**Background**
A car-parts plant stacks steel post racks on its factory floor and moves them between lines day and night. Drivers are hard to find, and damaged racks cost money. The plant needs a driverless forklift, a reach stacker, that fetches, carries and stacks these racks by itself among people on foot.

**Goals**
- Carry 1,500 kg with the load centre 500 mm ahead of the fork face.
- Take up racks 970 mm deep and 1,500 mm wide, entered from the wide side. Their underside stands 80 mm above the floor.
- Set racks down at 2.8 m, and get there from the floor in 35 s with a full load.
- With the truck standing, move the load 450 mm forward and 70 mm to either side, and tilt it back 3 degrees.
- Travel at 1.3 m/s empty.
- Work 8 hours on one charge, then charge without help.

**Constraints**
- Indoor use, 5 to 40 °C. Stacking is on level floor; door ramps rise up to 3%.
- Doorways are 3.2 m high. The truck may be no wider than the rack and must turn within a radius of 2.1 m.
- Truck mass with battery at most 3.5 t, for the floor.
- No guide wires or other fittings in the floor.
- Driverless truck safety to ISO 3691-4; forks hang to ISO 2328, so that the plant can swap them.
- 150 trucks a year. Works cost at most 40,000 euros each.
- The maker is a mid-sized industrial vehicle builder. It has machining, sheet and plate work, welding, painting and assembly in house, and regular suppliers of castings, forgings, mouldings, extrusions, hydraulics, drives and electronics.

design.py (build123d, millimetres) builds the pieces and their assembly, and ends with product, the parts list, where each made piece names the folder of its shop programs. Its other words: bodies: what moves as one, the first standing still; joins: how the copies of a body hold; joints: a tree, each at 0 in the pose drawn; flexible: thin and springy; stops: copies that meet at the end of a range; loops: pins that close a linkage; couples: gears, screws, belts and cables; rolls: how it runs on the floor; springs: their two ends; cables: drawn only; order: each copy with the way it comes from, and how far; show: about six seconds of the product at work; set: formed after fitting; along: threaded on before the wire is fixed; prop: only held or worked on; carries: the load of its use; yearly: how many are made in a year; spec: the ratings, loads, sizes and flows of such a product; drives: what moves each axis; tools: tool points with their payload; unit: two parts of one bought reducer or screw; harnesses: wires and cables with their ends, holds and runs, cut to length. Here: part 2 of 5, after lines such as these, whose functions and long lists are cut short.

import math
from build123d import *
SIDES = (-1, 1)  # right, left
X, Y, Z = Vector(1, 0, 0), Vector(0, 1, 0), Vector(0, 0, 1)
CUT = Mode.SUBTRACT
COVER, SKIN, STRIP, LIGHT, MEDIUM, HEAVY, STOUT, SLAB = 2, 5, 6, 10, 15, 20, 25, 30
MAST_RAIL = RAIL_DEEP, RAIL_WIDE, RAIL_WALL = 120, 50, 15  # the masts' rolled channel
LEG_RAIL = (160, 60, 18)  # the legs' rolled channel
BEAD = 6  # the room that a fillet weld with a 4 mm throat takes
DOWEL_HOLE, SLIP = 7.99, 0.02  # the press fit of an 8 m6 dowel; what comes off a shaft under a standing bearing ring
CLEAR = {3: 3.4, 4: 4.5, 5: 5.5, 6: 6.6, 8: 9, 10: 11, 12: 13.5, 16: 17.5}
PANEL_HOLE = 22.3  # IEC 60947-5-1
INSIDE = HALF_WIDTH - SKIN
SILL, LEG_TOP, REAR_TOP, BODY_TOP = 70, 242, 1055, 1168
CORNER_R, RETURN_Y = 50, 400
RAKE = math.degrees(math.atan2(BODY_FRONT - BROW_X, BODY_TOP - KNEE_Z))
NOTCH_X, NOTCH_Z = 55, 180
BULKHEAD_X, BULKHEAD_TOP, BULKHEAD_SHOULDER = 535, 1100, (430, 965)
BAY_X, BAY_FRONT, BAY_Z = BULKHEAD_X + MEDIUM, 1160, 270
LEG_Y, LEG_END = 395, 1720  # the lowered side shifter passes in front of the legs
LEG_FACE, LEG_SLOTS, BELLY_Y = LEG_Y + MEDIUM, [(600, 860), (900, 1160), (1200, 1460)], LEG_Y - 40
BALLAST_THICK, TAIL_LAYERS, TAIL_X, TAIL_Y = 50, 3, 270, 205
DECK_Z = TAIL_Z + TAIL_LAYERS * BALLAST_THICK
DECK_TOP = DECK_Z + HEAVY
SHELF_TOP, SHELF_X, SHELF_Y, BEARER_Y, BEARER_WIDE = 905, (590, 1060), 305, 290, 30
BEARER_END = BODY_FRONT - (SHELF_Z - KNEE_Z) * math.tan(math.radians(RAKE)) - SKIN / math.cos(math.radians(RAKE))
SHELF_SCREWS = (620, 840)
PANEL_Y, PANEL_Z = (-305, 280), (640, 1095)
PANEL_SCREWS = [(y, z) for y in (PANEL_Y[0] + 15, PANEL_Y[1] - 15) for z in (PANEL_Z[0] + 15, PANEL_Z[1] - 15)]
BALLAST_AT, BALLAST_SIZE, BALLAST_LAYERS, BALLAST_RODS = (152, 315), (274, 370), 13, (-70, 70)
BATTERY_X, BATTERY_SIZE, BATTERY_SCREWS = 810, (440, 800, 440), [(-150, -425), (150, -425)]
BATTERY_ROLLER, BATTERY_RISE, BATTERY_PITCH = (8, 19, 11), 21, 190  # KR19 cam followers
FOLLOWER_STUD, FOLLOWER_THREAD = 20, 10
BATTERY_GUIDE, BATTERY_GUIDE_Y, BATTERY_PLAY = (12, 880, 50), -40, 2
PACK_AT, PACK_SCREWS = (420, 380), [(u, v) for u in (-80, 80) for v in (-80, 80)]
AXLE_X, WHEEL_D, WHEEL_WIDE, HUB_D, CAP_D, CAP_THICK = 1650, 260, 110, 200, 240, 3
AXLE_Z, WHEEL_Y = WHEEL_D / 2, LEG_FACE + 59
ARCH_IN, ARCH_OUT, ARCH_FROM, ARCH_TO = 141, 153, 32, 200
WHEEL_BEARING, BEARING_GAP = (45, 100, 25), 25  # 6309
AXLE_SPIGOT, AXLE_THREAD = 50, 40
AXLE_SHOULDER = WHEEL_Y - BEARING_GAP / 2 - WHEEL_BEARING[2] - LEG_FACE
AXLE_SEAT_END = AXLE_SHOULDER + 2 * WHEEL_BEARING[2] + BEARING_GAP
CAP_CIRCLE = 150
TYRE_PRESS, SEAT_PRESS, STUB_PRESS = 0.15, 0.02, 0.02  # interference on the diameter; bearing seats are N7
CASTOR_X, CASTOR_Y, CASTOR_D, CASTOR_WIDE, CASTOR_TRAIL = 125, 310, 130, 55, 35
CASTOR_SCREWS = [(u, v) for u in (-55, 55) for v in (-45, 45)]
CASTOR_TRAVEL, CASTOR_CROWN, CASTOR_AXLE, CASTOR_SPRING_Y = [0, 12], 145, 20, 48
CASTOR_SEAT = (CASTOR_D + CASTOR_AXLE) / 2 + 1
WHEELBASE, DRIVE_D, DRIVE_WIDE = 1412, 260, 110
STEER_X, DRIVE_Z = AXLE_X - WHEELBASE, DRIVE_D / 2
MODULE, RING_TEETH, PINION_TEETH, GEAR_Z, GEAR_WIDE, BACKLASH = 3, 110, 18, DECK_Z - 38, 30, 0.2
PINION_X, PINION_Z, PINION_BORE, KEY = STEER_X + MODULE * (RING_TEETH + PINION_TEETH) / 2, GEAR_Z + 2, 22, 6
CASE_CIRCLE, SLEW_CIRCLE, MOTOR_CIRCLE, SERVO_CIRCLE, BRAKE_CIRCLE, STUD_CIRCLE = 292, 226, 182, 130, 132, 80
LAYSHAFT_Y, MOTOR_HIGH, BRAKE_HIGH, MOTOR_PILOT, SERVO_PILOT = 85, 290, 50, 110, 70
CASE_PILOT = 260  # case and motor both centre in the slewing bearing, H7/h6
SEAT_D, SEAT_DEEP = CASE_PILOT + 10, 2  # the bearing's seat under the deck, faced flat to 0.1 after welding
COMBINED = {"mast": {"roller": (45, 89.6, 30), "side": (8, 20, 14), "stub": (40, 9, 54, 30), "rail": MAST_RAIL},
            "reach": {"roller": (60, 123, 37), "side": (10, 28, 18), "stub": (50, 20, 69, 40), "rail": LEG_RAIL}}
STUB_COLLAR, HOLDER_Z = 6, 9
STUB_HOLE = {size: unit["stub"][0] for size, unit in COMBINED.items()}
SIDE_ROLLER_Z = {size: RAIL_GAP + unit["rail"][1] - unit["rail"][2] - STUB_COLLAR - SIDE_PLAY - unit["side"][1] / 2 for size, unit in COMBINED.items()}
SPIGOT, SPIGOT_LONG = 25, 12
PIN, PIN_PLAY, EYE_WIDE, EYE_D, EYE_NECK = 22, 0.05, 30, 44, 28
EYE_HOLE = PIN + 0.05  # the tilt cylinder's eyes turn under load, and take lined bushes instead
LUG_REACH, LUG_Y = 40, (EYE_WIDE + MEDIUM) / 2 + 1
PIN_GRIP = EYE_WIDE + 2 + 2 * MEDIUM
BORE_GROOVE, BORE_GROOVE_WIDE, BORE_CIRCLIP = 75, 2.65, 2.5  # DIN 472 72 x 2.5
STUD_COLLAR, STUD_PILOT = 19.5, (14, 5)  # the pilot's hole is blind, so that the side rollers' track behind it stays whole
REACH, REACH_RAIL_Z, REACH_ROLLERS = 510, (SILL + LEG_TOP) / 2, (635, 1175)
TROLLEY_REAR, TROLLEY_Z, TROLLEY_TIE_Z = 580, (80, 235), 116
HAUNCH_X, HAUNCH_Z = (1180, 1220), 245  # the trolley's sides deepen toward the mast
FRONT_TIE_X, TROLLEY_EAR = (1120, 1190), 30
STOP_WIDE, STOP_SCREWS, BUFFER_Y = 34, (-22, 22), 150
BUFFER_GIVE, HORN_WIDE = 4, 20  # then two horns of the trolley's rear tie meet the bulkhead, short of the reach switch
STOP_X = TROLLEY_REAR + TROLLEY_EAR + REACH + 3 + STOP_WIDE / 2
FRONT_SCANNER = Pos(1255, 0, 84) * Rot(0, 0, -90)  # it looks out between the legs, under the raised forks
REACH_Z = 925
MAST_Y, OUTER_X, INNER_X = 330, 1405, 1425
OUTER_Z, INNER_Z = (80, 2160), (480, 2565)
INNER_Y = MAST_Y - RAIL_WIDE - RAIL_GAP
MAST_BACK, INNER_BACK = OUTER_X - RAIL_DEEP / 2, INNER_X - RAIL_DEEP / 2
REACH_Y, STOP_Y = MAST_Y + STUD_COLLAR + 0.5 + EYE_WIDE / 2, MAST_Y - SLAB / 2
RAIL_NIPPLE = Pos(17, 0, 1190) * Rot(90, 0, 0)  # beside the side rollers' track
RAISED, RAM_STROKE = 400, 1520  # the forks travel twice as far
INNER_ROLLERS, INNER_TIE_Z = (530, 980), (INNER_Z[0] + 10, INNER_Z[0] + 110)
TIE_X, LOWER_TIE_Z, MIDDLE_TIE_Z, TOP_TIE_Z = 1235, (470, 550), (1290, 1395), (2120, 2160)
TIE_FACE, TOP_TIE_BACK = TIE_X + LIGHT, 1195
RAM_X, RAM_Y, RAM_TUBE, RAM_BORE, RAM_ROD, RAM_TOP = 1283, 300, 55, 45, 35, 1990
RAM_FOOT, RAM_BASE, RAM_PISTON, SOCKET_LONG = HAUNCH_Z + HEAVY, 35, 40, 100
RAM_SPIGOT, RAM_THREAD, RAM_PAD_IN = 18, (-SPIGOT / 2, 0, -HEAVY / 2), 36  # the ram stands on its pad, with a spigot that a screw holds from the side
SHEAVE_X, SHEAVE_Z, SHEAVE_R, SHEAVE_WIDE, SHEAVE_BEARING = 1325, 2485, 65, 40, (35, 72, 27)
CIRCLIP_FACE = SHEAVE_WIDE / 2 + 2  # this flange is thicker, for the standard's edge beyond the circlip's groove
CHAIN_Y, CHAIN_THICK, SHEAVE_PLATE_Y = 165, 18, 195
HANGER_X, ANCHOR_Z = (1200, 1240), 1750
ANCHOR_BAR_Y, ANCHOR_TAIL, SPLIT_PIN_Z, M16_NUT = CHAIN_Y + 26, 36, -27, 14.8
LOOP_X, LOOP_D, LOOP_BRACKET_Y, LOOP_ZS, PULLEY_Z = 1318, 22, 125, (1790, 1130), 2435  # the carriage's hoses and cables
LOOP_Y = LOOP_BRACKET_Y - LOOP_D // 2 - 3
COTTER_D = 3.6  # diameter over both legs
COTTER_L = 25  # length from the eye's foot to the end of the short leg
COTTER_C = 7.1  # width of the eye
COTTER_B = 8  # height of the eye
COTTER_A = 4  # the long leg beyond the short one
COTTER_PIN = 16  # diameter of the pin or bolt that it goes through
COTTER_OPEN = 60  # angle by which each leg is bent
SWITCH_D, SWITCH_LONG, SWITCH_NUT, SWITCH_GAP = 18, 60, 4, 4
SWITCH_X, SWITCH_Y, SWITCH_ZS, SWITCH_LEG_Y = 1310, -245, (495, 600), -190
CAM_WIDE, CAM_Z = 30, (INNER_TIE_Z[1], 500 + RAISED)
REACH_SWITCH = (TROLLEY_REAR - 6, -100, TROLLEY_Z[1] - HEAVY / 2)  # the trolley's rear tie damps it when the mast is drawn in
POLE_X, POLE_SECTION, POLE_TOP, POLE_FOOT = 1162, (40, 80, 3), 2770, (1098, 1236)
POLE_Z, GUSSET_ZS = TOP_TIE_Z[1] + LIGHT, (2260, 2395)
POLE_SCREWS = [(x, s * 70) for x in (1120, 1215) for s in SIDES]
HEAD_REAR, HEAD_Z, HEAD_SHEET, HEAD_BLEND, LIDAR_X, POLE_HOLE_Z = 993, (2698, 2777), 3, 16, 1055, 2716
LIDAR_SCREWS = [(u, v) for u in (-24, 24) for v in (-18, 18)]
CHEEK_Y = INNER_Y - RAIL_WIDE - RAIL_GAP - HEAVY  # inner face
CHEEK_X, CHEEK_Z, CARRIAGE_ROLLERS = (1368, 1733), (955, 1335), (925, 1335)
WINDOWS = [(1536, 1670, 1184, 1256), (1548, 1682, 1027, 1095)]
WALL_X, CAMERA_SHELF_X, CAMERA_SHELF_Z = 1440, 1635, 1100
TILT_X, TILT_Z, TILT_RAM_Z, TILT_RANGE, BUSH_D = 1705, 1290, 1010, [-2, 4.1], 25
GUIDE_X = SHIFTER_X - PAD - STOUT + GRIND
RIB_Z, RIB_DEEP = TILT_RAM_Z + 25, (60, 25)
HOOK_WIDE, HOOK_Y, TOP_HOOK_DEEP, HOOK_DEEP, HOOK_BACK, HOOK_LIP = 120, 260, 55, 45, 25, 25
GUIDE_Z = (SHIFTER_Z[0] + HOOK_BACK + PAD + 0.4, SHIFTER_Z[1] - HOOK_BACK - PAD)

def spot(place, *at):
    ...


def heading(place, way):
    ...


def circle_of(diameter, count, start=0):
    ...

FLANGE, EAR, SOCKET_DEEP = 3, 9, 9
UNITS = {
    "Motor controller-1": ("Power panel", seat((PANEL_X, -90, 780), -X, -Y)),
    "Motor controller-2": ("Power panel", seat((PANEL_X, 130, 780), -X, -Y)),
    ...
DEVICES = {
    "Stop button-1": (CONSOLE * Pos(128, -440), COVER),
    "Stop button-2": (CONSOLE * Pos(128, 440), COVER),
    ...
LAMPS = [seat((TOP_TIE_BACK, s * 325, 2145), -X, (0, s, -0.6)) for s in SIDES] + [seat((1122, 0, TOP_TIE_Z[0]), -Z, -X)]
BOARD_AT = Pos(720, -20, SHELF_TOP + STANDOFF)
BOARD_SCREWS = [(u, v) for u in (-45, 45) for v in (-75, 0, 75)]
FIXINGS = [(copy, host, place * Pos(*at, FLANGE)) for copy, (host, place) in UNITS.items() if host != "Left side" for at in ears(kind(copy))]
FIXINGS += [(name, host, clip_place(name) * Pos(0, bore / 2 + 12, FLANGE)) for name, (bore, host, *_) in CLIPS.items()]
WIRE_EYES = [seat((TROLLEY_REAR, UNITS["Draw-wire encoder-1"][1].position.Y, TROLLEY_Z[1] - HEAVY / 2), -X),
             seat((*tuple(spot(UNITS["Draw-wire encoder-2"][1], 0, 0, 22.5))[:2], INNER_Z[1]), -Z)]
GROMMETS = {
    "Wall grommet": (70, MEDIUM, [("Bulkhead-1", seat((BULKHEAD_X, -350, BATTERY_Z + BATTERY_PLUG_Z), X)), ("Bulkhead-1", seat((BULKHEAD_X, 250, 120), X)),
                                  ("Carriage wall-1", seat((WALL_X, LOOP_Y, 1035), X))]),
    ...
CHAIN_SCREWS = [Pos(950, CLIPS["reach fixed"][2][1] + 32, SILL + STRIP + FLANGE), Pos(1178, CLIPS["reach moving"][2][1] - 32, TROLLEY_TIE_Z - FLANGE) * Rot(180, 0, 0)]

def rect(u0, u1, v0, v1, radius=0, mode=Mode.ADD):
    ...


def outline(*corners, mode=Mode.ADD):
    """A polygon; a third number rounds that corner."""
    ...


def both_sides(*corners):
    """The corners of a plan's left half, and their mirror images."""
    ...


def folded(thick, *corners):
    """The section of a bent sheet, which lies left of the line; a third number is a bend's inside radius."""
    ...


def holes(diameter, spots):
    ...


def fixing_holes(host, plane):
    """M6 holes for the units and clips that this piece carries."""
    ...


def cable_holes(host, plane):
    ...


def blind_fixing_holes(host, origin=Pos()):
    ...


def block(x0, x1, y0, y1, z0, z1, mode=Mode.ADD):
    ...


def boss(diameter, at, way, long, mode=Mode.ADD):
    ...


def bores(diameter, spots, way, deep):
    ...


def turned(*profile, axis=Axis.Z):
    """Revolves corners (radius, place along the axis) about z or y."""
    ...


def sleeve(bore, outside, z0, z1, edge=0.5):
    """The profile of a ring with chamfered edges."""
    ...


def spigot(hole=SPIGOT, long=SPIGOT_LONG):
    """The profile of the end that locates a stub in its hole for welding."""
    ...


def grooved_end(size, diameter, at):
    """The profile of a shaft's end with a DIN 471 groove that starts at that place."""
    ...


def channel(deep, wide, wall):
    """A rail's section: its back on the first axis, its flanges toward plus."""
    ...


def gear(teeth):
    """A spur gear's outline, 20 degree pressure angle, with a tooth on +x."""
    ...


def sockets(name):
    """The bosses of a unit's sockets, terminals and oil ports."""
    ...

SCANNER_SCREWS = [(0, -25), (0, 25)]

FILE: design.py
# ---------------------------------------------------------------- chassis

def make_bulkhead():
    y, z = BULKHEAD_SHOULDER
    with BuildPart() as plate:
        with BuildSketch(Plane.YZ):
            outline((-INSIDE, SILL), (INSIDE, SILL), (INSIDE, z), (y, z, 15), (y, BULKHEAD_TOP, 15), (-y, BULKHEAD_TOP, 15), (-y, z, 15), (-INSIDE, z))
            cable_holes("Bulkhead-1", Plane.YZ)
            holes(20, [(-250, TROLLEY_Z[1] - 10)])  # the reach encoder's wire
            holes(SWITCH_D + 0.5, [REACH_SWITCH[1:]])
            holes(8, PANEL_SCREWS + [(s * BUFFER_Y, TROLLEY_Z[1] - 10) for s in SIDES])
            fixing_holes("Bulkhead", Plane.YZ)
            fixing_holes("Bulkhead back", Plane.YZ)
            fixing_holes("Bulkhead front", Plane.YZ)
            holes(84, [tuple(UNITS["Fan-1"][1].position)[1:]])
        extrude(amount=MEDIUM)
        blind_fixing_holes("Bulkhead edge", Pos(BULKHEAD_X, 0, 0))
    return plate.part


def make_leg_plate():
    top = LEG_TOP - LIGHT
    with BuildPart() as plate:
        with BuildSketch(Plane.XZ):
            outline((BAY_X, SILL), (LEG_END - 30, SILL), (LEG_END, SILL + 30), (LEG_END, 272, 15), (AXLE_X + 45, 290, 30), (AXLE_X - 55, 290, 30),
                    (AXLE_X - 114, LEG_TOP), (AXLE_X - 114, top), (BAY_FRONT, top), (BAY_FRONT, BAY_Z), (BAY_X, BAY_Z))
            holes(AXLE_SPIGOT, [(AXLE_X, AXLE_Z)])
            for slot in LEG_SLOTS:  # the rail's back is welded round these too
                rect(*slot, REACH_RAIL_Z - 40, REACH_RAIL_Z + 40, 35, CUT)
        extrude(amount=MEDIUM / 2, both=True)
    return plate.part


def make_leg_top():
    with BuildPart() as plate:
        with BuildSketch():
            rect(BAY_FRONT, AXLE_X - 115, (LEG_Y - INSIDE) / 2, (INSIDE - LEG_Y) / 2)
        extrude(amount=-LIGHT)
    return plate.part


def make_wheel_guard():
    half = (INSIDE - LEG_FACE) / 2
    with BuildPart() as guard:
        with BuildSketch(Plane.XY.rotated((0, -ARCH_TO, 0))):
            rect(ARCH_OUT - STRIP, ARCH_OUT, -half, half)
        revolve(axis=Axis.Y, revolution_arc=ARCH_TO - ARCH_FROM)
    return guard.part


def make_reach_rail():
    with BuildPart() as rail:
        with BuildSketch(Plane.XY.offset(BAY_X)):
            channel(*LEG_RAIL)
        extrude(amount=LEG_END - BAY_X)
    return rail.part


def make_reach_stop():  # it hangs under the battery floor and catches the trolley's ear
    with BuildPart() as stop:
        with BuildSketch():
            RectangleRounded(STOP_WIDE, 80, 3)
            holes(10, [(0, v) for v in STOP_SCREWS])
        extrude(amount=-HEAVY)
    return stop.part


def make_belly_plate():
    with BuildPart() as plate:
        with BuildSketch():
            rect(BAY_X, BAY_FRONT, -BELLY_Y, BELLY_Y)
            fixing_holes("Belly plate", Plane.XY)
            holes(6, [tuple(CHAIN_SCREWS[0].position)[:2]])
        extrude(amount=STRIP)
    return plate.part


def make_battery_floor():
    with BuildPart() as plate:
        with BuildSketch():
            rect(BAY_X, BAY_FRONT, -INSIDE, INSIDE)
            rect(BATTERY_X - 195, BATTERY_X + 195, -260, 290, 30, CUT)  # reaches the hose clips
            holes(10, [(BATTERY_X + u, v) for u, v in BATTERY_SCREWS])
            holes(CLEAR[10], [(STOP_X, s * STOP_Y + v) for s in SIDES for v in STOP_SCREWS])
        extrude(amount=LIGHT)
    return plate.part


ROLLER_SEATS = [(BATTERY_GUIDE[0] / 2, k * BATTERY_PITCH, BATTERY_RISE - BATTERY_ROLLER[1] / 2) for k in range(-2, 3)]


def make_battery_guide():  # +x faces the battery, and the mitred ends lead it in
    thick, long, high = BATTERY_GUIDE
    with BuildPart() as bar:
        with BuildSketch():
            outline(*both_sides((-thick / 2, long / 2), (thick / 2, long / 2 - thick)))
        extrude(amount=high)
        bores(BATTERY_ROLLER[0] + SLIP, ROLLER_SEATS, -X, thick)  # reamed for the plain shank of a KR19
    return bar.part


def make_battery_stop():
    with BuildPart() as bar:
        block(-100, 100, 0, HEAVY, 0, BATTERY_GUIDE[2])
    return bar.part


def make_battery_roller_stud():
    size, _, wide = BATTERY_ROLLER
    with BuildPart() as stud:
        turned((0, -FOLLOWER_STUD), (size / 2, -FOLLOWER_STUD), (size / 2, 0), (7, 0), (7, wide + 1.2), (0, wide + 1.2))
        hexagon(4, wide - 3, wide + 1.2, CUT)
    return stud.part


def make_drive_deck(faced=True):
    with BuildPart() as deck:
        with BuildSketch():
            outline(*both_sides((LIGHT, INSIDE, CORNER_R - SKIN), (BULKHEAD_X, INSIDE)))
            with Locations((STEER_X, 0)):
                Circle(MOTOR_PILOT / 2 + 1, mode=CUT)
                holes(CLEAR[12], circle_of(SLEW_CIRCLE, 8, 22.5))
                holes(8, circle_of(MOTOR_CIRCLE, 4, 45))
                holes(DOWEL_HOLE, circle_of(SLEW_CIRCLE, 2))
            with Locations((PINION_X, 0)):
                Circle(SERVO_PILOT / 2, mode=CUT)
                holes(8, circle_of(SERVO_CIRCLE, 4, 45))
            with Locations(PACK_AT):
                holes(8, PACK_SCREWS)
            holes(16, [(BALLAST_AT[0] + u, s * BALLAST_AT[1]) for u in BALLAST_RODS for s in SIDES])
            cable_holes("Drive deck-1", Plane.XY)
        extrude(amount=HEAVY)
        if faced:
            bores(SEAT_D, [(STEER_X, 0, 0)], Z, SEAT_DEEP)
    return deck.part


def make_deck_gusset():
    with BuildPart() as gusset:
        with BuildSketch(Plane.XZ):
            outline((BULKHEAD_X, SILL), (BULKHEAD_X, DECK_Z), (280, DECK_Z), (280, DECK_Z - 40), (BULKHEAD_X - 50, SILL))
        extrude(amount=HEAVY / 2, both=True)
    return gusset.part


def make_rear_apron():
    with BuildPart() as plate:
        with BuildSketch(Plane.YZ):
            rect(-RETURN_Y, RETURN_Y, SILL, DECK_TOP)
            rect(-180, 180, SILL + 25, DECK_Z - 15, 25, CUT)  # reaches the drive wheel and the steering gears
        extrude(amount=LIGHT)
    return plate.part


def make_castor_plate():
    with BuildPart() as plate:
        with BuildSketch():
            outline((LIGHT, TAIL_Y + 20), (TAIL_X - 20, TAIL_Y + 20), (TAIL_X - 20, INSIDE), (LIGHT, INSIDE, CORNER_R - SKIN))
            holes(10, [(CASTOR_X + u, CASTOR_Y + v) for u, v in CASTOR_SCREWS])
            fixing_holes("Castor plate", Plane.XY)
        extrude(amount=HEAVY / 2, both=True)
    return plate.part


def make_tail_weight():  # three of them are a castor's pedestal under the deck
    with BuildPart() as plate:
        with BuildSketch():
            outline((LIGHT + 2, TAIL_Y, 10), (TAIL_X, TAIL_Y, 20), (TAIL_X, INSIDE - 2, 10), (LIGHT + 2, INSIDE - 2, CORNER_R - SKIN))
        extrude(amount=BALLAST_THICK / 2, both=True)
    return plate.part


def make_shelf_bearer():  # its end lies on the raked front wall
    with BuildPart() as bar:
        with BuildSketch(Plane.XZ):
            outline((BAY_X, 0), (BAY_X, -LIGHT), (BEARER_END + LIGHT * math.tan(math.radians(RAKE)), -LIGHT), (BEARER_END, 0))
        extrude(amount=BEARER_WIDE / 2, both=True)
        bores(6, [(x, 0, 0) for x in SHELF_SCREWS], -Z, LIGHT)
    return bar.part


def make_shelf():
    with BuildPart() as shelf:
        with BuildSketch():
            rect(*SHELF_X, -SHELF_Y, SHELF_Y, 10)
            holes(CLEAR[6] + 0.8, [(x, s * BEARER_Y) for x in SHELF_SCREWS for s in SIDES])
            holes(3, [tuple(spot(BOARD_AT, *at))[:2] for at in BOARD_SCREWS])
            cable_holes("Shelf-1", Plane.XY)
            fixing_holes("Shelf", Plane.XY)
        extrude(amount=STRIP)
    return shelf.part


def make_power_panel():  # spreads the controllers' heat into the bulkhead
    with BuildPart() as panel:
        with BuildSketch(Plane.YZ):
            rect(*PANEL_Y, *PANEL_Z, 10)
            holes(CLEAR[8], PANEL_SCREWS)
            fixing_holes("Power panel", Plane.YZ)
        extrude(amount=LIGHT)
    return panel.part


def make_cylinder_lug():
    with BuildPart() as lug:
        with BuildSketch(Plane.XZ):
            outline((-LUG_REACH, -25), (25, -25, 24), (25, 25, 24), (-LUG_REACH, 25))
            Circle(PIN / 2, mode=CUT)
        extrude(amount=MEDIUM / 2, both=True)
    return lug.part


def ballast_plate(top):  # sized so that the drive wheel keeps its grip with the rated load at full reach and height
    with BuildPart() as plate:
        with BuildSketch():
            RectangleRounded(*BALLAST_SIZE, 30)
            holes(20, [(u, 0) for u in BALLAST_RODS])
            if top:  # M16 for the eye bolt that hoists the welded pack
                holes(16, [(0, 0)])
        extrude(amount=BALLAST_THICK)
    return plate.part


def make_counterweight():
    return ballast_plate(False)


def make_counterweight_top():
    return ballast_plate(True)


def make_buffer():
    with BuildPart() as buffer:
        turned((0, -12), (4, -12), (4, 0), (20, 0), (20, TROLLEY_REAR - BAY_X, 4), (0, TROLLEY_REAR - BAY_X))
    return buffer.part


# ---------------------------------------------------------------- wheels

def make_stub_axle():
    r, t, end = (WHEEL_BEARING[0] - SLIP) / 2, AXLE_THREAD / 2, AXLE_SEAT_END
    with BuildPart() as axle:  # the thread takes a KM8 lock nut
        turned(*spigot(AXLE_SPIGOT), (30, 0), (30, AXLE_SHOULDER), (r, AXLE_SHOULDER), (r, end - 4), (r - 1, end - 3), (t - 1.2, end - 3), (t - 1.2, end),
               (t, end), (t, end + 10), (t - 1.2, end + 11.2), (0, end + 11.2))
    return axle.part


def make_wheel_hub():
    r, rim, w, g = (WHEEL_BEARING[1] - SEAT_PRESS) / 2, (HUB_D + TYRE_PRESS) / 2, WHEEL_WIDE / 2, BEARING_GAP / 2
    with BuildPart() as hub:
        turned((r - 6, -g), (r, -g), (r, -w - 1), (r + 1, -w - 2), (rim + 5.5, -w - 2), (rim + 6, -w - 1.5), (rim + 6, -w),  # the tyre lies between this shoulder and the cap
               (rim, -w), (rim, w - 2), (rim - 2, w), (r + 1, w), (r, w - 1), (r, g), (r - 6, g))
        bores(6, [(u, v, w) for u, v in circle_of(CAP_CIRCLE, 4, 45)], -Z, 12)
        bores(5, [(u, v, w) for u, v in circle_of(CAP_CIRCLE, 4, 45)], -Z, 16)
    return hub.part


def make_load_tyre():
    with BuildPart() as tyre:
        turned(*both_sides((HUB_D / 2, WHEEL_WIDE / 2 - 1), (HUB_D / 2 + 1, WHEEL_WIDE / 2), (WHEEL_D / 2, WHEEL_WIDE / 2, 6)))
    return tyre.part


def make_wheel_cap():
    with BuildPart() as cap:
        with BuildSketch():
            Circle(CAP_D / 2)
            holes(CLEAR[6], circle_of(CAP_CIRCLE, 4, 45))
        extrude(amount=CAP_THICK)
    return cap.part


def ring(bore, outside, wide, edge=0.5):
    with BuildPart() as part:
        turned(*sleeve(bore, outside, 0, wide, edge))
    return part.part


def inner_ring(bore, outside, wide):
    return ring(bore, (bore + outside) / 2 - 0.1, wide, 1)


def outer_ring(bore, outside, wide):
    return ring((bore + outside) / 2, outside, wide, 1)


def make_bearing_spacer():
    return ring(WHEEL_BEARING[0] + 0.5, 58, BEARING_GAP)


def make_axle_nut():  # KM8
    with BuildPart() as nut:
        turned(*sleeve(AXLE_THREAD, 58, 0, 9))
        with PolarLocations(29, 4):
            Box(5, 6, 20, mode=CUT)
    return nut.part


def make_castor_top():
    with BuildPart() as top:
        with BuildSketch(Plane.XY.offset(NOTCH_Z)):
            RectangleRounded(135, 115, 10)
            holes(CLEAR[10], CASTOR_SCREWS)
        extrude(amount=-MEDIUM)
        boss(60, (0, 0, NOTCH_Z), -Z, 27)
    return top.part


def make_castor_fork():
    low, high = (CASTOR_D / 2 + travel for travel in CASTOR_TRAVEL)
    with BuildPart() as fork:
        with BuildSketch(Plane.XZ):
            outline((-46, CASTOR_CROWN + 5), (35, CASTOR_CROWN + 5), (27 - CASTOR_TRAIL, 40, 15), (-CASTOR_TRAIL - 27, 40, 15), (-CASTOR_TRAIL - 27, 110))
            with Locations((-CASTOR_TRAIL, (low + high) / 2)):
                SlotOverall(high - low + CASTOR_AXLE, CASTOR_AXLE + 0.1, rotation=90, mode=CUT)
        extrude(amount=CASTOR_WIDE / 2 + 9, both=True)
        block(-70, 50, -CASTOR_WIDE / 2 - 0.5, CASTOR_WIDE / 2 + 0.5, 0, CASTOR_CROWN, CUT)
        boss(104, (0, 0, CASTOR_CROWN), Z, NOTCH_Z - MEDIUM - CASTOR_CROWN)
        block(-CASTOR_TRAIL - 10, 10 - CASTOR_TRAIL, -CASTOR_SPRING_Y - 10, CASTOR_SPRING_Y + 10, CASTOR_CROWN, CASTOR_CROWN + 8)
        for s in SIDES:
            boss(12, (-CASTOR_TRAIL, s * CASTOR_SPRING_Y, CASTOR_CROWN), -Z, 25)
        bores(60.1, [(0, 0, NOTCH_Z)], -Z, 27.5)
    return fork.part


def make_castor_axle():  # it slides in the fork's slots against two springs
    r, shoe = CASTOR_SEAT - CASTOR_D / 2, CASTOR_WIDE / 2 + 9.2
    with BuildPart() as axle:
        boss(CASTOR_AXLE, (0, -shoe, 0), Y, 2 * shoe)
        for s in SIDES:
            block(-r, r, s * shoe, s * (CASTOR_SPRING_Y + 10), -r, r)
            boss(12, (0, s * CASTOR_SPRING_Y, r), Z, 25)
    return axle.part


def make_castor_spring():
    return ring(12.4, 18, CASTOR_CROWN - CASTOR_SEAT, 0.2)


def make_castor_wheel():
    with BuildPart() as wheel:
        turned(*both_sides((10.05, CASTOR_WIDE / 2), (CASTOR_D / 2, CASTOR_WIDE / 2, 6)), axis=Axis.Y)
    return wheel.part


# ---------------------------------------------------------------- drive and steering unit

def make_gear_case():
    side, back = DRIVE_WIDE / 2 + 6, LAYSHAFT_Y + 60
    with BuildPart() as housing:
        boss(316, (0, 0, GEAR_Z), -Z, 15)
        turned((0, GEAR_Z), ((CASE_PILOT - SLIP) / 2, GEAR_Z), ((CASE_PILOT - SLIP) / 2, GEAR_Z + 3), (CASE_PILOT / 2 - 0.5, GEAR_Z + 3.5), (0, GEAR_Z + 3.5))
        boss(150, (0, 0, GEAR_Z), -Z, 44)
        boss(156, (0, LAYSHAFT_Y, GEAR_Z), -Z, 44)
        block(-45, 45, side, LAYSHAFT_Y + 45, DRIVE_Z, GEAR_Z - 40)
        boss(180, (0, side, DRIVE_Z), Y, back - side)
        boss(90, (0, 45, DRIVE_Z), Y, back - 33)
        bores(140, [(0, LAYSHAFT_Y, GEAR_Z - 7)], -Z, 29)  # the helical stage
        bores(44, [(0, 0, GEAR_Z + 4)], -Z, 40)
        bores(30.1, [(0, LAYSHAFT_Y, GEAR_Z - 30)], -Z, 90)
        bores(160, [(0, LAYSHAFT_Y - 16, DRIVE_Z)], Y, 50)  # the bevel stage
        bores(45.1, [(0, 45, DRIVE_Z)], Y, back - 44)
        bores(CLEAR[10], [(u, v, GEAR_Z) for u, v in CASE_SCREWS], -Z, 15)
    return housing.part


CASE_SCREWS = [(u, v) for u, v in circle_of(CASE_CIRCLE, 8) if v < 120]


def make_input_pinion():
    return ring(20 - STUB_PRESS, 33.5, 25)


def make_layshaft():
    with BuildPart() as shaft:
        turned((0, DRIVE_Z + 57), (9.5, DRIVE_Z + 57), (12.5, DRIVE_Z + 75), (15, DRIVE_Z + 81), (15, GEAR_Z - 34), (68, GEAR_Z - 34), (68, GEAR_Z - 9), (0, GEAR_Z - 9))
    return shaft.part


def make_wheel_shaft():
    with BuildPart() as shaft:
        crown = [(r, LAYSHAFT_Y + y) for r, y in ((22.5, 17), (57, 17), (57, 10), (75, 13), (75, 31), (22.5, 31), (22.5, 60), (0, 60))]
        turned((0, 8), (25, 8), (25, 20), (52, 20), (52, 42), (22.5, 42), *crown, axis=Axis.Y)
        bores(10, [(u, 20, v) for u, v in circle_of(STUD_CIRCLE, 5)], Y, 22)
    return shaft.part


def make_drive_wheel():
    w = DRIVE_WIDE / 2
    with BuildPart() as wheel:
        turned((25.05, 5), (75, 5, 6), (80, -w), (DRIVE_D / 2, -w, 6), (DRIVE_D / 2, w, 6), (80, w), (78, 20), (25.05, 20), axis=Axis.Y)
        bores(CLEAR[10], [(u, 5, v) for u, v in circle_of(STUD_CIRCLE, 5)], Y, 15)
    return wheel.part


def make_slewing_gear():
    with BuildPart() as toothed:
        with BuildSketch():
            gear(RING_TEETH)
            Circle(130, mode=CUT)
            holes(10, CASE_SCREWS)
        extrude(amount=GEAR_WIDE)
    return toothed.part


def make_slewing_race():
    with BuildPart() as race:
        turned(*sleeve(MOTOR_PILOT, CASE_PILOT - 0.1, -35, 0, 1))
        bores(190, [(0, 0, -12)], -Z, 23)
        bores(12, circle_of(SLEW_CIRCLE, 8, 22.5), -Z, 26)
        with BuildSketch():  # one dowel locates it, the other only clocks it
            with Locations((SLEW_CIRCLE / 2, 0)):
                Circle((8 + SLIP) / 2)
            with Locations((-SLEW_CIRCLE / 2, 0)):
                SlotOverall(11, 8 + SLIP)
        extrude(amount=-12, mode=CUT)
    return race.part


def make_traction_motor():
    with BuildPart() as stator:
        pilot, nose, core = (MOTOR_PILOT - SLIP) / 2, -HEAVY - 9, MOTOR_HIGH - 35
        turned((12.55, nose), (pilot - 1, nose), (pilot, nose + 1), (pilot, 0), (100, 0), (100, 10), (80, 10), (80, MOTOR_HIGH, 4), (12.55, MOTOR_HIGH),
               (12.55, core), (45.5, core), (45.5, 35), (12.55, 35))
        block(-90, -60, -42, 42, MOTOR_HIGH - 38, MOTOR_HIGH - 4)
        sockets("Traction motor")
        bores(CLEAR[8], circle_of(MOTOR_CIRCLE, 4, 45), Z, 10)
        bores(6, [(u, v, MOTOR_HIGH) for u, v in circle_of(BRAKE_CIRCLE, 3, 60)], -Z, 14)
    return stator.part


def make_traction_rotor():
    with BuildPart() as rotor:
        turned((0, -92), (10, -92), (10, -67), (12.5, -67), (12.5, 36), (45, 36), (45, MOTOR_HIGH - 36), (12.5, MOTOR_HIGH - 36), (12.5, MOTOR_HIGH + 30), (0, MOTOR_HIGH + 30))
    return rotor.part


def make_traction_brake():
    with BuildPart() as brake:
        turned((58, 0), (75, 0), (75, BRAKE_HIGH, 3), (15, BRAKE_HIGH), (15, 12.5), (58, 12.5))
        sockets("Traction brake")
        bores(CLEAR[6], circle_of(BRAKE_CIRCLE, 3, 60), Z, BRAKE_HIGH)
    return brake.part


def make_brake_disc():
    return ring(25 - STUB_PRESS, 114, 12)


def make_steering_servo():
    with BuildPart() as servo:
        with BuildSketch():
            RectangleRounded(115, 115, 10)
            holes(CLEAR[8], circle_of(SERVO_CIRCLE, 4, 45))
        extrude(amount=10)
        boss(SERVO_PILOT - 0.2, (0, 0, 0), -Z, 8)
        boss(90, (0, 0, 10), Z, 90)
        with BuildSketch(Plane.XY.offset(100)):
            RectangleRounded(80, 80, 12)
        extrude(amount=140)
        sockets("Steering servo")
        bores(30.1, [(0, 0, -8)], Z, 48)
    return servo.part


def make_steering_shaft():
    """z runs down from the shoulder that the pinion seats on."""
    with BuildPart() as shaft:
        turned((0, -65), (15, -65), (15, 0), (PINION_BORE / 2 - 0.01, 0), *grooved_end(PIN, PINION_BORE - 0.02, GEAR_WIDE + 0.1))
        block(PINION_BORE / 2 - 3.5, PINION_BORE, -KEY / 2, KEY / 2, 2, 27, CUT)
    return shaft.part


def make_pinion_key():
    with BuildPart() as key:
        Box(KEY, KEY, 25)
    return key.part


def make_steering_pinion():
    with BuildPart() as pinion:
        turned(*sleeve(PINION_BORE, MODULE * (PINION_TEETH + 2) + 2, 0, GEAR_WIDE))
        with BuildSketch():
            gear(PINION_TEETH)
            rect(0, PINION_BORE / 2 + 2.8, -KEY / 2, KEY / 2, mode=CUT)  # DIN 6885
        extrude(amount=GEAR_WIDE, mode=Mode.INTERSECT)
    return pinion.part


# ---------------------------------------------------------------- reach trolley and outer mast

def make_trolley_side():
    (z0, z1), ear = TROLLEY_Z, TROLLEY_REAR + TROLLEY_EAR
    with BuildPart() as plate:
        with BuildSketch(Plane.XZ):
            outline((TROLLEY_REAR, z0 + 35), (ear + 200, z0), (MAST_BACK, z0), (MAST_BACK, HAUNCH_Z), (HAUNCH_X[1], HAUNCH_Z, 40), (HAUNCH_X[0], z1, 200),
                    (ear, z1), (ear, BAY_Z - 5), (TROLLEY_REAR, BAY_Z - 5))
            holes(STUB_HOLE["reach"], [(x, REACH_RAIL_Z) for x in REACH_ROLLERS])
        extrude(amount=SLAB / 2, both=True)
    return plate.part


def make_trolley_rear_tie():
    y, horn = MAST_Y - SLAB, BAY_X + BUFFER_GIVE
    with BuildPart() as plate:
        with BuildSketch():
            outline(*both_sides((TROLLEY_REAR, y - HORN_WIDE, 10), (horn, y - HORN_WIDE), (horn, y), (TROLLEY_REAR + 120, y)))
        extrude(amount=-HEAVY)
        for size, deep in ((6, 11), (5, 15)):
            bores(size, [WIRE_EYES[0].position - Z * TROLLEY_Z[1]], X, deep)
    return plate.part


def make_trolley_front_tie():
    with BuildPart() as plate:
        with BuildSketch():
            rect(*FRONT_TIE_X, SLAB - MAST_Y, MAST_Y - SLAB)
            fixing_holes("Trolley front tie", Plane.XY)
            holes(6, [tuple(CHAIN_SCREWS[1].position)[:2]])
        extrude(amount=HEAVY)
    return plate.part


def make_scanner_bracket():
    x, _, z = FRONT_SCANNER.position
    with BuildPart() as bracket:
        with BuildSketch(Plane.XZ):
            folded(STRIP, (FRONT_TIE_X[1], TROLLEY_TIE_Z + 14), (FRONT_TIE_X[1], z - STRIP, STRIP), (x + 45, z - STRIP))
        extrude(amount=45, both=True)
        bores(CLEAR[6], [spot(FRONT_SCANNER, *at) for at in SCANNER_SCREWS], -Z, STRIP)
    return bracket.part


def make_ram_pad():
    with BuildPart() as pad:
        with BuildSketch():
            outline((TIE_X, RAM_Y - RAM_PAD_IN, 10), (MAST_BACK, RAM_Y - RAM_PAD_IN), (MAST_BACK, MAST_Y), (OUTER_X + 50, MAST_Y), (OUTER_X + 50, MAST_Y + 25, 10), (TIE_X, MAST_Y + 25, 10))
            holes(SPIGOT, [(RAM_X, RAM_Y)])
        extrude(amount=HEAVY / 2, both=True)
        bores(CLEAR[8], [(RAM_X, RAM_Y, 0)], -Y, RAM_PAD_IN)  # the ram's screw comes from the free edge, clear of all welds
    return pad.part


def make_outer_rail():
    with BuildPart() as rail:
        with BuildSketch(Plane.XY.offset(OUTER_Z[0])):
            channel(*MAST_RAIL)
        extrude(amount=OUTER_Z[1] - OUTER_Z[0])
        bores(STUD_PILOT[0], [(0, 0, REACH_Z)], Y, STUD_PILOT[1])
        bores(6, [RAIL_NIPPLE.position], Y, RAIL_WALL)
    return rail.part


def mast_tie(name, z0, z1):
    """A strap bent round the backs of both rams."""
    y = MAST_Y + LIGHT
    with BuildPart() as tie:
        with BuildSketch(Plane.XY.offset(z0)):
            folded(LIGHT, *both_sides((MAST_BACK + 25, y), (TIE_X, y, 25)))
        extrude(amount=z1 - z0)
        bores(6, [spot(place, 0, 0, -FLANGE) for _, host, place in FIXINGS if host == name], -X, LIGHT)
        bores(PANEL_HOLE, [DEVICES["Status lamp-1"][0].position], X, LIGHT)
    return tie.part


def make_lower_tie():
    return mast_tie("Lower tie", *LOWER_TIE_Z)


def make_middle_tie():
    return mast_tie("Middle tie", *MIDDLE_TIE_Z)


def make_ram_collar():
    with BuildPart() as collar:
        with BuildSketch():
            outline((TIE_X, RAM_Y - 40, 5), (MAST_BACK, RAM_Y - 40), (MAST_BACK, MAST_Y + LIGHT), (TIE_X, MAST_Y + LIGHT, 35))
            holes(RAM_TUBE + 1, [(RAM_X, RAM_Y)])
        extrude(amount=LIGHT / 2, both=True)
    return collar.part

def make_top_tie():
    y = MAST_Y
    with BuildPart() as tie:
        with BuildSketch(Plane.XY.offset(TOP_TIE_Z[0])):
            outline(*both_sides((POLE_FOOT[0], 100, 20), (TOP_TIE_BACK, 270, 20), (TOP_TIE_BACK, y + 40, 20), (OUTER_X + 40, y + 40, 20), (OUTER_X + 40, y), (HANGER_X[1] + 5, y, 10)))
        extrude(amount=TOP_TIE_Z[1] - TOP_TIE_Z[0])
        bores(24, [(POLE_X, 0, TOP_TIE_Z[1])], -Z, 40)  # the lidar's cable
        for place in LAMPS + [Pos(x, y, TOP_TIE_Z[1]) for x, y in POLE_SCREWS]:
            bores(8, [place.position], heading(place, -Z), 14)
            bores(6.8, [place.position], heading(place, -Z), 19)
        blind_fixing_holes("Top tie")
    return tie.part


def make_anchor_hanger():
    with BuildPart() as hanger:
        with BuildSketch(Plane.XZ):
            rect(*HANGER_X, ANCHOR_Z + HEAVY, TOP_TIE_Z[0])
        extrude(amount=HEAVY / 2, both=True)
    return hanger.part


def make_anchor_bar():
    x = SHEAVE_X - SHEAVE_R
    with BuildPart() as bar:
        with BuildSketch():
            outline(*both_sides((HANGER_X[0], ANCHOR_BAR_Y), (x + 24, ANCHOR_BAR_Y, 10), (x + 24, CHAIN_Y - 26, 10), (HANGER_X[1], CHAIN_Y - 26, 10)))
            holes(CLEAR[16], [(x, s * CHAIN_Y) for s in SIDES])
        extrude(amount=HEAVY)
        blind_fixing_holes("Anchor bar", Pos(0, 0, ANCHOR_Z))
    return bar.part


def make_loop_bracket():
    with BuildPart() as bracket:
        with BuildSketch(Plane.XZ):
            rect(HANGER_X[0], LOOP_X + 15, ANCHOR_Z + HEAVY, LOOP_ZS[0] + 20)
            fixing_holes("Loop bracket", Plane.XZ)
        extrude(amount=LIGHT)
    return bracket.part


def make_switch_bracket():
    margin = 22
    low, high = SWITCH_ZS[0] - margin, SWITCH_ZS[1] + margin
    with BuildPart() as bracket:
        with BuildSketch(Plane.XY.offset(low)):
            folded(STRIP, (SWITCH_X + STRIP, SWITCH_Y - 20), (SWITCH_X + STRIP, SWITCH_LEG_Y, STRIP), (TIE_FACE, SWITCH_LEG_Y))
        extrude(amount=high - low)
        bores(SWITCH_D + 0.5, [(SWITCH_X, SWITCH_Y, z) for z in SWITCH_ZS], X, STRIP)
    return bracket.part


def roller_stub(size, drilled=True):  # welded from behind, in the part of the hole that its spigot leaves free, and dressed flush
    (bore, _, wide), (hole, long, collar, pocket) = COMBINED[size]["roller"], COMBINED[size]["stub"]
    r, end = (bore + STUB_PRESS) / 2, STUB_COLLAR + wide - 3
    with BuildPart() as stub:
        turned(*spigot(hole, long), (collar / 2, 0), (collar / 2, STUB_COLLAR), (r, STUB_COLLAR), (r, end - 1), (r - 1, end), (0, end))
        if drilled:
            floor, point = STUB_COLLAR + HOLDER_Z - 2, 0.3 * pocket
            bores(pocket, [(0, 0, floor)], Z, end)
            with Locations((0, 0, floor - point / 2)):
                Cone(0, pocket / 2, point, mode=CUT)
            bores(10, [(0, 0, -long)], Z, long + floor)
    return stub.part


def make_roller_stub():
    return roller_stub("mast")


def make_reach_roller_stub():
    return roller_stub("reach")


def make_roller_inner(size):  # the combined bearing's inner ring, with the holder of its side roller
    (bore, outside, wide), (pin, roller, long), pocket = COMBINED[size]["roller"], COMBINED[size]["side"], COMBINED[size]["stub"][3]
    with BuildPart() as inner:
        turned(*sleeve(bore, (bore + outside) / 2 - 0.1, 0, wide, 1))
        boss(bore + 4, (0, 0, wide - 2), Z, 2)
        boss(pocket - 0.4, (0, 0, HOLDER_Z), Z, wide - HOLDER_Z)
        block(-roller / 2 - 1, roller / 2 + 1, -long / 2 - 0.2, long / 2 + 0.2, SIDE_ROLLER_Z[size] - roller / 2 - 0.5, wide, CUT)
        boss(pin, (0, -long / 2 - 1, SIDE_ROLLER_Z[size]), Y, long + 2)
    return inner.part


def make_roller(size):  # its edges clear the rail's root radii
    bore, outside, wide = COMBINED[size]["roller"]
    with BuildPart() as roller:
        turned(((bore + outside) / 4, 0), (outside / 2, 0, 3), (outside / 2, wide, 3), ((bore + outside) / 4, wide))
    return roller.part


def make_side_roller(size):  # it runs on the rail's web
    pin, outside, long = COMBINED[size]["side"]
    with BuildPart() as roller:
        turned(*sleeve(pin + 0.05, outside, -long / 2, long / 2), axis=Axis.Y)
    return roller.part


def make_eye_stud():
    hole, deep = STUD_PILOT
    with BuildPart() as stud:
        turned(*spigot(hole, deep - 1), (21, 0), (21, STUD_COLLAR), ((PIN - PIN_PLAY) / 2, STUD_COLLAR), *grooved_end(PIN, PIN - PIN_PLAY, STUD_COLLAR + EYE_WIDE + 1))
    return stud.part


def make_pivot_pin():
    with BuildPart() as pin:
        turned((0, -5), (13.5, -5), (14.5, -4), (14.5, 0), ((PIN - PIN_PLAY) / 2, 0), *grooved_end(PIN, PIN - PIN_PLAY, PIN_GRIP + 0.5))
    return pin.part


def eye(x, way, hole):
    boss(EYE_D, (x, -EYE_WIDE / 2, 0), Y, EYE_WIDE)
    block(x, x + way * EYE_NECK, -EYE_WIDE / 2, EYE_WIDE / 2, -16, 16)
    bores(hole, [(x, -EYE_WIDE / 2, 0)], Y, EYE_WIDE)


def cylinder_barrel(name, bore, rod, stroke, closed, hole=EYE_HOLE):
    """The rear pin lies along y at the origin, and the rod points to +x."""
    front = closed - 45
    with BuildPart() as barrel:
        boss(bore + 10, (EYE_NECK, 0, 0), X, front - EYE_NECK)
        chamfer(barrel.edges().filter_by(GeomType.CIRCLE), 2)
        eye(0, 1, hole)
        if name == "Reach barrel":  # a holding valve on the base, and a pipe under the barrel to the rod's side
            block(EYE_NECK + 2, 58, -15, 15, -74, 130)
            boss(26, (50, 0, -58), X, front - 90)
            block(front - 60, front - 30, -15, 15, -74, 0)
            block(50, front - 40, -3, 3, -50, 0)
        sockets(name)
        bores(bore, [(EYE_NECK + 18, 0, 0)], X, stroke + 30)
        bores(rod + 0.1, [(EYE_NECK + 18, 0, 0)], X, closed)
    return barrel.part


def cylinder_rod(bore, rod, stroke, closed, hole=EYE_HOLE):
    with BuildPart() as piston:
        boss(bore - 0.1, (EYE_NECK + 18, 0, 0), X, 30)
        boss(rod, (EYE_NECK + 18, 0, 0), X, closed - 2 * EYE_NECK - 17)
        eye(closed, -1, hole)
    return piston.part


def make_lift_barrel():
    high = RAM_TOP - RAM_FOOT
    with BuildPart() as barrel:
        turned(*spigot(SPIGOT, RAM_SPIGOT), (RAM_TUBE / 2, 0), (RAM_TUBE / 2, high - 2), (RAM_TUBE / 2 - 2, high), (0, high))
        bores(RAM_BORE, [(0, 0, RAM_BASE)], Z, RAM_STROKE + RAM_PISTON)
        bores(RAM_ROD + 0.1, [(0, 0, RAM_BASE)], Z, high)
        bores(8, [RAM_THREAD], X, 16)
        bores(22, [(-RAM_TUBE / 2, 0, 22)], X, 3)  # the port with its burst valve
    return barrel.part


def make_lift_rod():
    long = INNER_Z[1] - RAISED - RAM_FOOT - RAM_BASE
    with BuildPart() as piston:
        boss(RAM_ROD, (0, 0, 0), -Z, long)
        boss(RAM_BORE - 0.1, (0, 0, -long), Z, RAM_PISTON)
        bores(10, [(0, 0, 0)], -Z, 16)
    return piston.part


# ---------------------------------------------------------------- inner mast

def inner_rail(side):
    with BuildPart() as rail:
        with BuildSketch(Plane.XY.offset(INNER_Z[0])):
            channel(*MAST_RAIL)
        extrude(amount=INNER_Z[1] - INNER_Z[0])
        bores(STUB_HOLE["mast"], [(side * (INNER_X - OUTER_X), 0, z) for z in INNER_ROLLERS], Y, RAIL_WALL)
    return rail.part


def make_right_inner_rail():
    return inner_rail(-1)


def make_left_inner_rail():
    return inner_rail(1)


def make_mast_head():
    with BuildPart() as head:
        with BuildSketch():
            outline(*both_sides((RAM_X - 30, MAST_Y, 20), (MAST_BACK, MAST_Y, 20), (INNER_X + RAIL_DEEP / 2, INNER_Y + 10, 5)))
            holes(CLEAR[10], [(RAM_X, s * RAM_Y) for s in SIDES])
            holes(6, [tuple(WIRE_EYES[1].position)[:2]])
        extrude(amount=STOUT)
    return head.part


def make_inner_tie():
    with BuildPart() as tie:
        with BuildSketch(Plane.YZ):
            rect(10 - INNER_Y, INNER_Y - 10, *INNER_TIE_Z, 5)
        extrude(amount=-MEDIUM)
    return tie.part


def make_height_cam():
    with BuildPart() as cam:
        block(-MEDIUM, 0, -CAM_WIDE / 2, CAM_WIDE / 2, *CAM_Z)
    return cam.part


def make_rod_socket():
    return ring(RAM_ROD + 0.5, 48, SOCKET_LONG, 1)


def hanger_plate(axle_z):
    with BuildPart() as plate:
        with BuildSketch(Plane.XZ):
            outline((-40, INNER_Z[1] - axle_z), (-40, -40, 30), (40, -40, 30), (40, INNER_Z[1] - axle_z))
            Circle(SPIGOT / 2, mode=CUT)
        extrude(amount=HEAVY / 2, both=True)
    return plate.part


def make_sheave_plate():
    return hanger_plate(SHEAVE_Z)


def make_pulley_plate():
    return hanger_plate(PULLEY_Z)


def make_sheave_gusset():  # it takes the overhung sheave's moment into the mast head
    with BuildPart() as gusset:
        with BuildSketch(Plane.YZ):
            outline((0, 0), (55, 0), (55, -20), (15, -110), (0, -110))
        extrude(amount=MEDIUM / 2, both=True)
    return gusset.part


def make_sheave_stub():
    bore, _, wide = SHEAVE_BEARING
    collar = SHEAVE_PLATE_Y - CHAIN_Y - wide / 2
    with BuildPart() as stub:
        turned(*spigot(), (22, 0), (22, collar), ((bore - SLIP) / 2, collar), *grooved_end(bore, bore - SLIP, collar + wide + 0.1))
    return stub.part


def flanged_wheel(tread, flange):
    """Its bearing lies between a shoulder and a DIN 472 circlip."""
    r, w, rim = (SHEAVE_BEARING[1] - SEAT_PRESS) / 2, SHEAVE_WIDE / 2, tread + flange
    near = SHEAVE_BEARING[2] / 2 + 0.1
    far = near + BORE_GROOVE_WIDE
    with BuildPart() as wheel:
        turned((r - 4, -w), (rim - 1, -w), (rim, 1 - w), (rim, 5 - w), (tread, 5 - w), (tread, w - 5), (rim, w - 5),
               (rim, CIRCLIP_FACE - 1), (rim - 1, CIRCLIP_FACE), (r + 1, CIRCLIP_FACE), (r, CIRCLIP_FACE - 1),
               (r, far), (BORE_GROOVE / 2, far), (BORE_GROOVE / 2, near), (r, near), (r, -SHEAVE_BEARING[2] / 2), (r - 4, -SHEAVE_BEARING[2] / 2))
    return wheel.part


def make_sheave():
    """For a BL634 leaf chain."""
    return flanged_wheel(SHEAVE_R - CHAIN_THICK / 2, 8)


def make_hose_pulley():
    return flanged_wheel(LOOP_Y - LOOP_D / 2 - 1, 20)


def make_chain_anchor():
    with BuildPart() as anchor:
        boss(16, (0, 0, -ANCHOR_TAIL), Z, ANCHOR_TAIL + 50)
        bores(4, [(0, -8, SPLIT_PIN_Z)], Y, 16)
        block(-10, 10, -14, 14, 50, 90)
        for y in (-8, 3):
            block(-10, 10, y, y + 5, 65, 90, CUT)
        boss(8, (0, -16, 78), Y, 32)
    return anchor.part


def make_cotter_pin():
    gap = 0.01 * COTTER_D  # half the play between the legs
    r = (COTTER_C - COTTER_D) / 2 + gap  # inside of the eye
    h = COTTER_B - COTTER_C / 2  # its centre
    r_foot = (h * h + gap * gap - r * r) / (2 * (r - gap))
    x, z = (r_foot + gap) * r / (r_foot + r), r_foot * h / (r_foot + r)
    with BuildPart() as pin:
        for side, length in ((1, COTTER_L + COTTER_A), (-1, COTTER_L)):
            with BuildSketch() as section:  # half-round wire, the flat inside
                Circle(COTTER_D / 2)
                with Locations((side * (gap - COTTER_D), 0)):
                    Rectangle(2 * COTTER_D, 2 * COTTER_D, mode=Mode.SUBTRACT)
            bend, turn = COTTER_D, math.radians(COTTER_OPEN)
            x_bent, z_bent = side * (gap + bend - bend * math.cos(turn)), -COTTER_PIN - bend * math.sin(turn)
            tail = length - COTTER_PIN - bend * turn
            with BuildLine(Plane.XZ) as leg:
                Line((side * gap, 0), (side * gap, -COTTER_PIN))
                TangentArc((side * gap, -COTTER_PIN), (x_bent, z_bent), tangent=(0, -1))
                Line((x_bent, z_bent), (x_bent + side * tail * math.sin(turn), z_bent - tail * math.cos(turn)))
            sweep(section.sketch, path=leg.line)
        with BuildLine(Plane.XZ) as eye_line:
            foot = TangentArc((-gap, 0), (-x, z), tangent=(0, 1))
            eye = TangentArc((-x, z), (x, z), tangent=foot % 1)
            TangentArc((x, z), (gap, 0), tangent=eye % 1)
        sweep(section.sketch, path=eye_line.line)
    return pin.part


# ---------------------------------------------------------------- pole

def make_pole():
    long, wide, wall = POLE_SECTION
    with BuildPart() as pole:
        with BuildSketch(Plane.XY.offset(POLE_Z)):
            RectangleRounded(long, wide, 2 * wall)
            RectangleRounded(long - 2 * wall, wide - 2 * wall, wall, mode=CUT)
        extrude(amount=POLE_TOP - POLE_Z)
        bores(GROMMETS["Pole grommet"][0], [(-long / 2, 0, POLE_HOLE_Z)], X, wall)  # the lidar's cable
    return pole.part


def make_pole_foot():
    with BuildPart() as foot:
        with BuildSketch():
            rect(*POLE_FOOT, -88, 88, 8)
            holes(CLEAR[8], POLE_SCREWS)
            holes(24, [(POLE_X, 0)])
        extrude(amount=LIGHT)
    return foot.part


def make_pole_gusset():
    (x0, x1), half = POLE_FOOT, POLE_SECTION[0] / 2
    with BuildPart() as gusset:
        with BuildSketch(Plane.XZ):
            outline((x0, POLE_Z), (x1, POLE_Z), (x1, GUSSET_ZS[0], 40), (POLE_X + half, GUSSET_ZS[1]), (POLE_X - half, GUSSET_ZS[1]), (x0, GUSSET_ZS[0], 40))
        extrude(amount=SKIN / 2, both=True)
    return gusset.part


def make_pole_head():
    y, back, low = POLE_SECTION[1] / 2 + HEAD_SHEET, POLE_X - POLE_SECTION[0] / 2, HEAD_Z[0] - HEAD_BLEND
    with BuildPart() as head:
        with BuildSketch(Plane.YZ.offset(HEAD_REAR)):
            folded(HEAD_SHEET, (y, low), (y, HEAD_Z[1], HEAD_SHEET), (-y, HEAD_Z[1], HEAD_SHEET), (-y, low))
        extrude(amount=POLE_X + POLE_SECTION[0] / 2 - HEAD_REAR)
        with BuildSketch(Plane.XZ):  # its cheeks blend into the pole
            outline((HEAD_REAR, low), (back, low), (back - HEAD_BLEND, HEAD_Z[0], HEAD_BLEND), (HEAD_REAR, HEAD_Z[0]))
        extrude(amount=y, both=True, mode=CUT)
        bores(CLEAR[4], [(LIDAR_X + u, v, HEAD_Z[1]) for u, v in LIDAR_SCREWS], -Z, HEAD_SHEET)
        bores(22, [(LIDAR_X, 0, HEAD_Z[1])], -Z, HEAD_SHEET)
    return head.part


def make_lidar():
    with BuildPart() as lidar:
        with BuildSketch():
            RectangleRounded(65, 65, 8)
        extrude(amount=22)
        bores(4, LIDAR_SCREWS, Z, 8)
    return lidar.part


def make_lidar_window():
    with BuildPart() as dome:
        turned((0, 0), (24, 0), (24, 34, 16), (0, 34))
    return dome.part


def make_spot_lamp():
    """Its stud points to -z, and it shines along +x."""
    with BuildPart() as lamp:
        boss(60, (-28, 0, 36), X, 52)
        fillet(lamp.edges().filter_by(GeomType.CIRCLE).sort_by(Axis.X)[0], 12)
        boss(22, (0, 0, 0), Z, 12)
        boss(8, (0, 0, 0), -Z, 11)
    return lamp.part


def make_lamp_lens():
    with BuildPart() as lens:
        turned((0, 0), (28, 0), (28, 9, 8), (0, 9))
    return lens.part


# ---------------------------------------------------------------- fork carriage, tilt frame, shifter and forks

def make_cheek():
    (x0, x1), (z0, z1), heel, crown = CHEEK_X, CHEEK_Z, CARRIAGE_ROLLERS[0] - 45, CARRIAGE_ROLLERS[1] + 45
    with BuildPart() as cheek:
        with BuildSketch(Plane.XZ):
            outline((x0, heel, 15), (INNER_X + 50, heel, 15), (INNER_X + 50, z0, 12), (x1 - 20, z0, 10), (x1, z0 + 75), (x1, z1, 10),
                    (INNER_X + 90, z1, 20), (INNER_X + 45, crown, 15), (x0, crown, 15))  # it rises round the upper roller only, clear of the shift cylinder
            for window in WINDOWS:
                rect(*window, 18, CUT)
            holes(STUB_HOLE["mast"], [(INNER_X, z) for z in CARRIAGE_ROLLERS])
            holes(BUSH_D, [(TILT_X, TILT_Z)])
        extrude(amount=HEAVY / 2, both=True)
    return cheek.part


def make_carriage_wall():
    with BuildPart() as wall:
        with BuildSketch(Plane.YZ):
            rect(-CHEEK_Y, CHEEK_Y, CHEEK_Z[0], CHEEK_Z[1] - LIGHT)
            cable_holes("Carriage wall-1", Plane.YZ)
            fixing_holes("Carriage wall", Plane.YZ)
            holes(6, SERVICE_SCREWS)
        extrude(amount=MEDIUM)
    return wall.part


SERVICE_SCREWS = [(LOOP_BRACKET_Y - u, LOOP_ZS[1]) for u in (30, 55)]


def make_service_bracket():
    y = LOOP_BRACKET_Y + STRIP
    with BuildPart() as bracket:
        with BuildSketch(Plane.XY.offset(LOOP_ZS[1])):
            folded(STRIP, (WALL_X, y - 75), (WALL_X, y, 6), (LOOP_X - 15, y))
        extrude(amount=20, both=True)
        bores(CLEAR[6], [(WALL_X, *at) for at in SERVICE_SCREWS], -X, STRIP)
        bores(6, [spot(place, 0, 0, -FLANGE) for _, host, place in FIXINGS if host == "Service bracket"], Y, STRIP)
    return bracket.part


def make_carriage_top():
    with BuildPart() as plate:
        with BuildSketch():
            rect(WALL_X + BEAD, TILT_X - 45, -CHEEK_Y, CHEEK_Y)  # clear of the upper rollers' setting screws
            rect(WALL_X + 40, TILT_X - 80, -160, 160, 25, CUT)  # reaches the valves
        extrude(amount=-LIGHT)
    return plate.part


def make_chain_plate():
    with BuildPart() as plate:
        with BuildSketch():
            rect(CHEEK_X[0], WALL_X, -CHEEK_Y, CHEEK_Y)
            holes(CLEAR[16], [(SHEAVE_X + SHEAVE_R, s * CHAIN_Y) for s in SIDES])
        extrude(amount=HEAVY)
    return plate.part


def make_camera_shelf():
    with BuildPart() as plate:
        with BuildSketch():
            outline(*both_sides((CAMERA_SHELF_X, CHEEK_Y), (1685, CHEEK_Y), (1685, 65, 10), (1742, 65, 10)))
            fixing_holes("Camera shelf", Plane.XY)
        extrude(amount=LIGHT)
        blind_fixing_holes("Camera shelf edge", Pos(0, 0, CAMERA_SHELF_Z))
    return plate.part


def make_tilt_arm():
    step = GUIDE_Z[1] - HOOK_LIP - BEAD  # the top hooks pass over its weld
    with BuildPart() as arm:
        with BuildSketch(Plane.XZ):
            outline((TILT_X - 33, TILT_Z + 33, 25), (TILT_X + 30, TILT_Z + 33, 25), (TILT_X + 30, step, 10), (GUIDE_X, step), (GUIDE_X, RIB_Z + STOUT),
                    (TILT_X + 20, RIB_Z + STOUT, 10), (TILT_X - 33, TILT_Z - 40, 25))
            holes(PIN, [(TILT_X, TILT_Z)])
        extrude(amount=HEAVY / 2, both=True)
    return arm.part
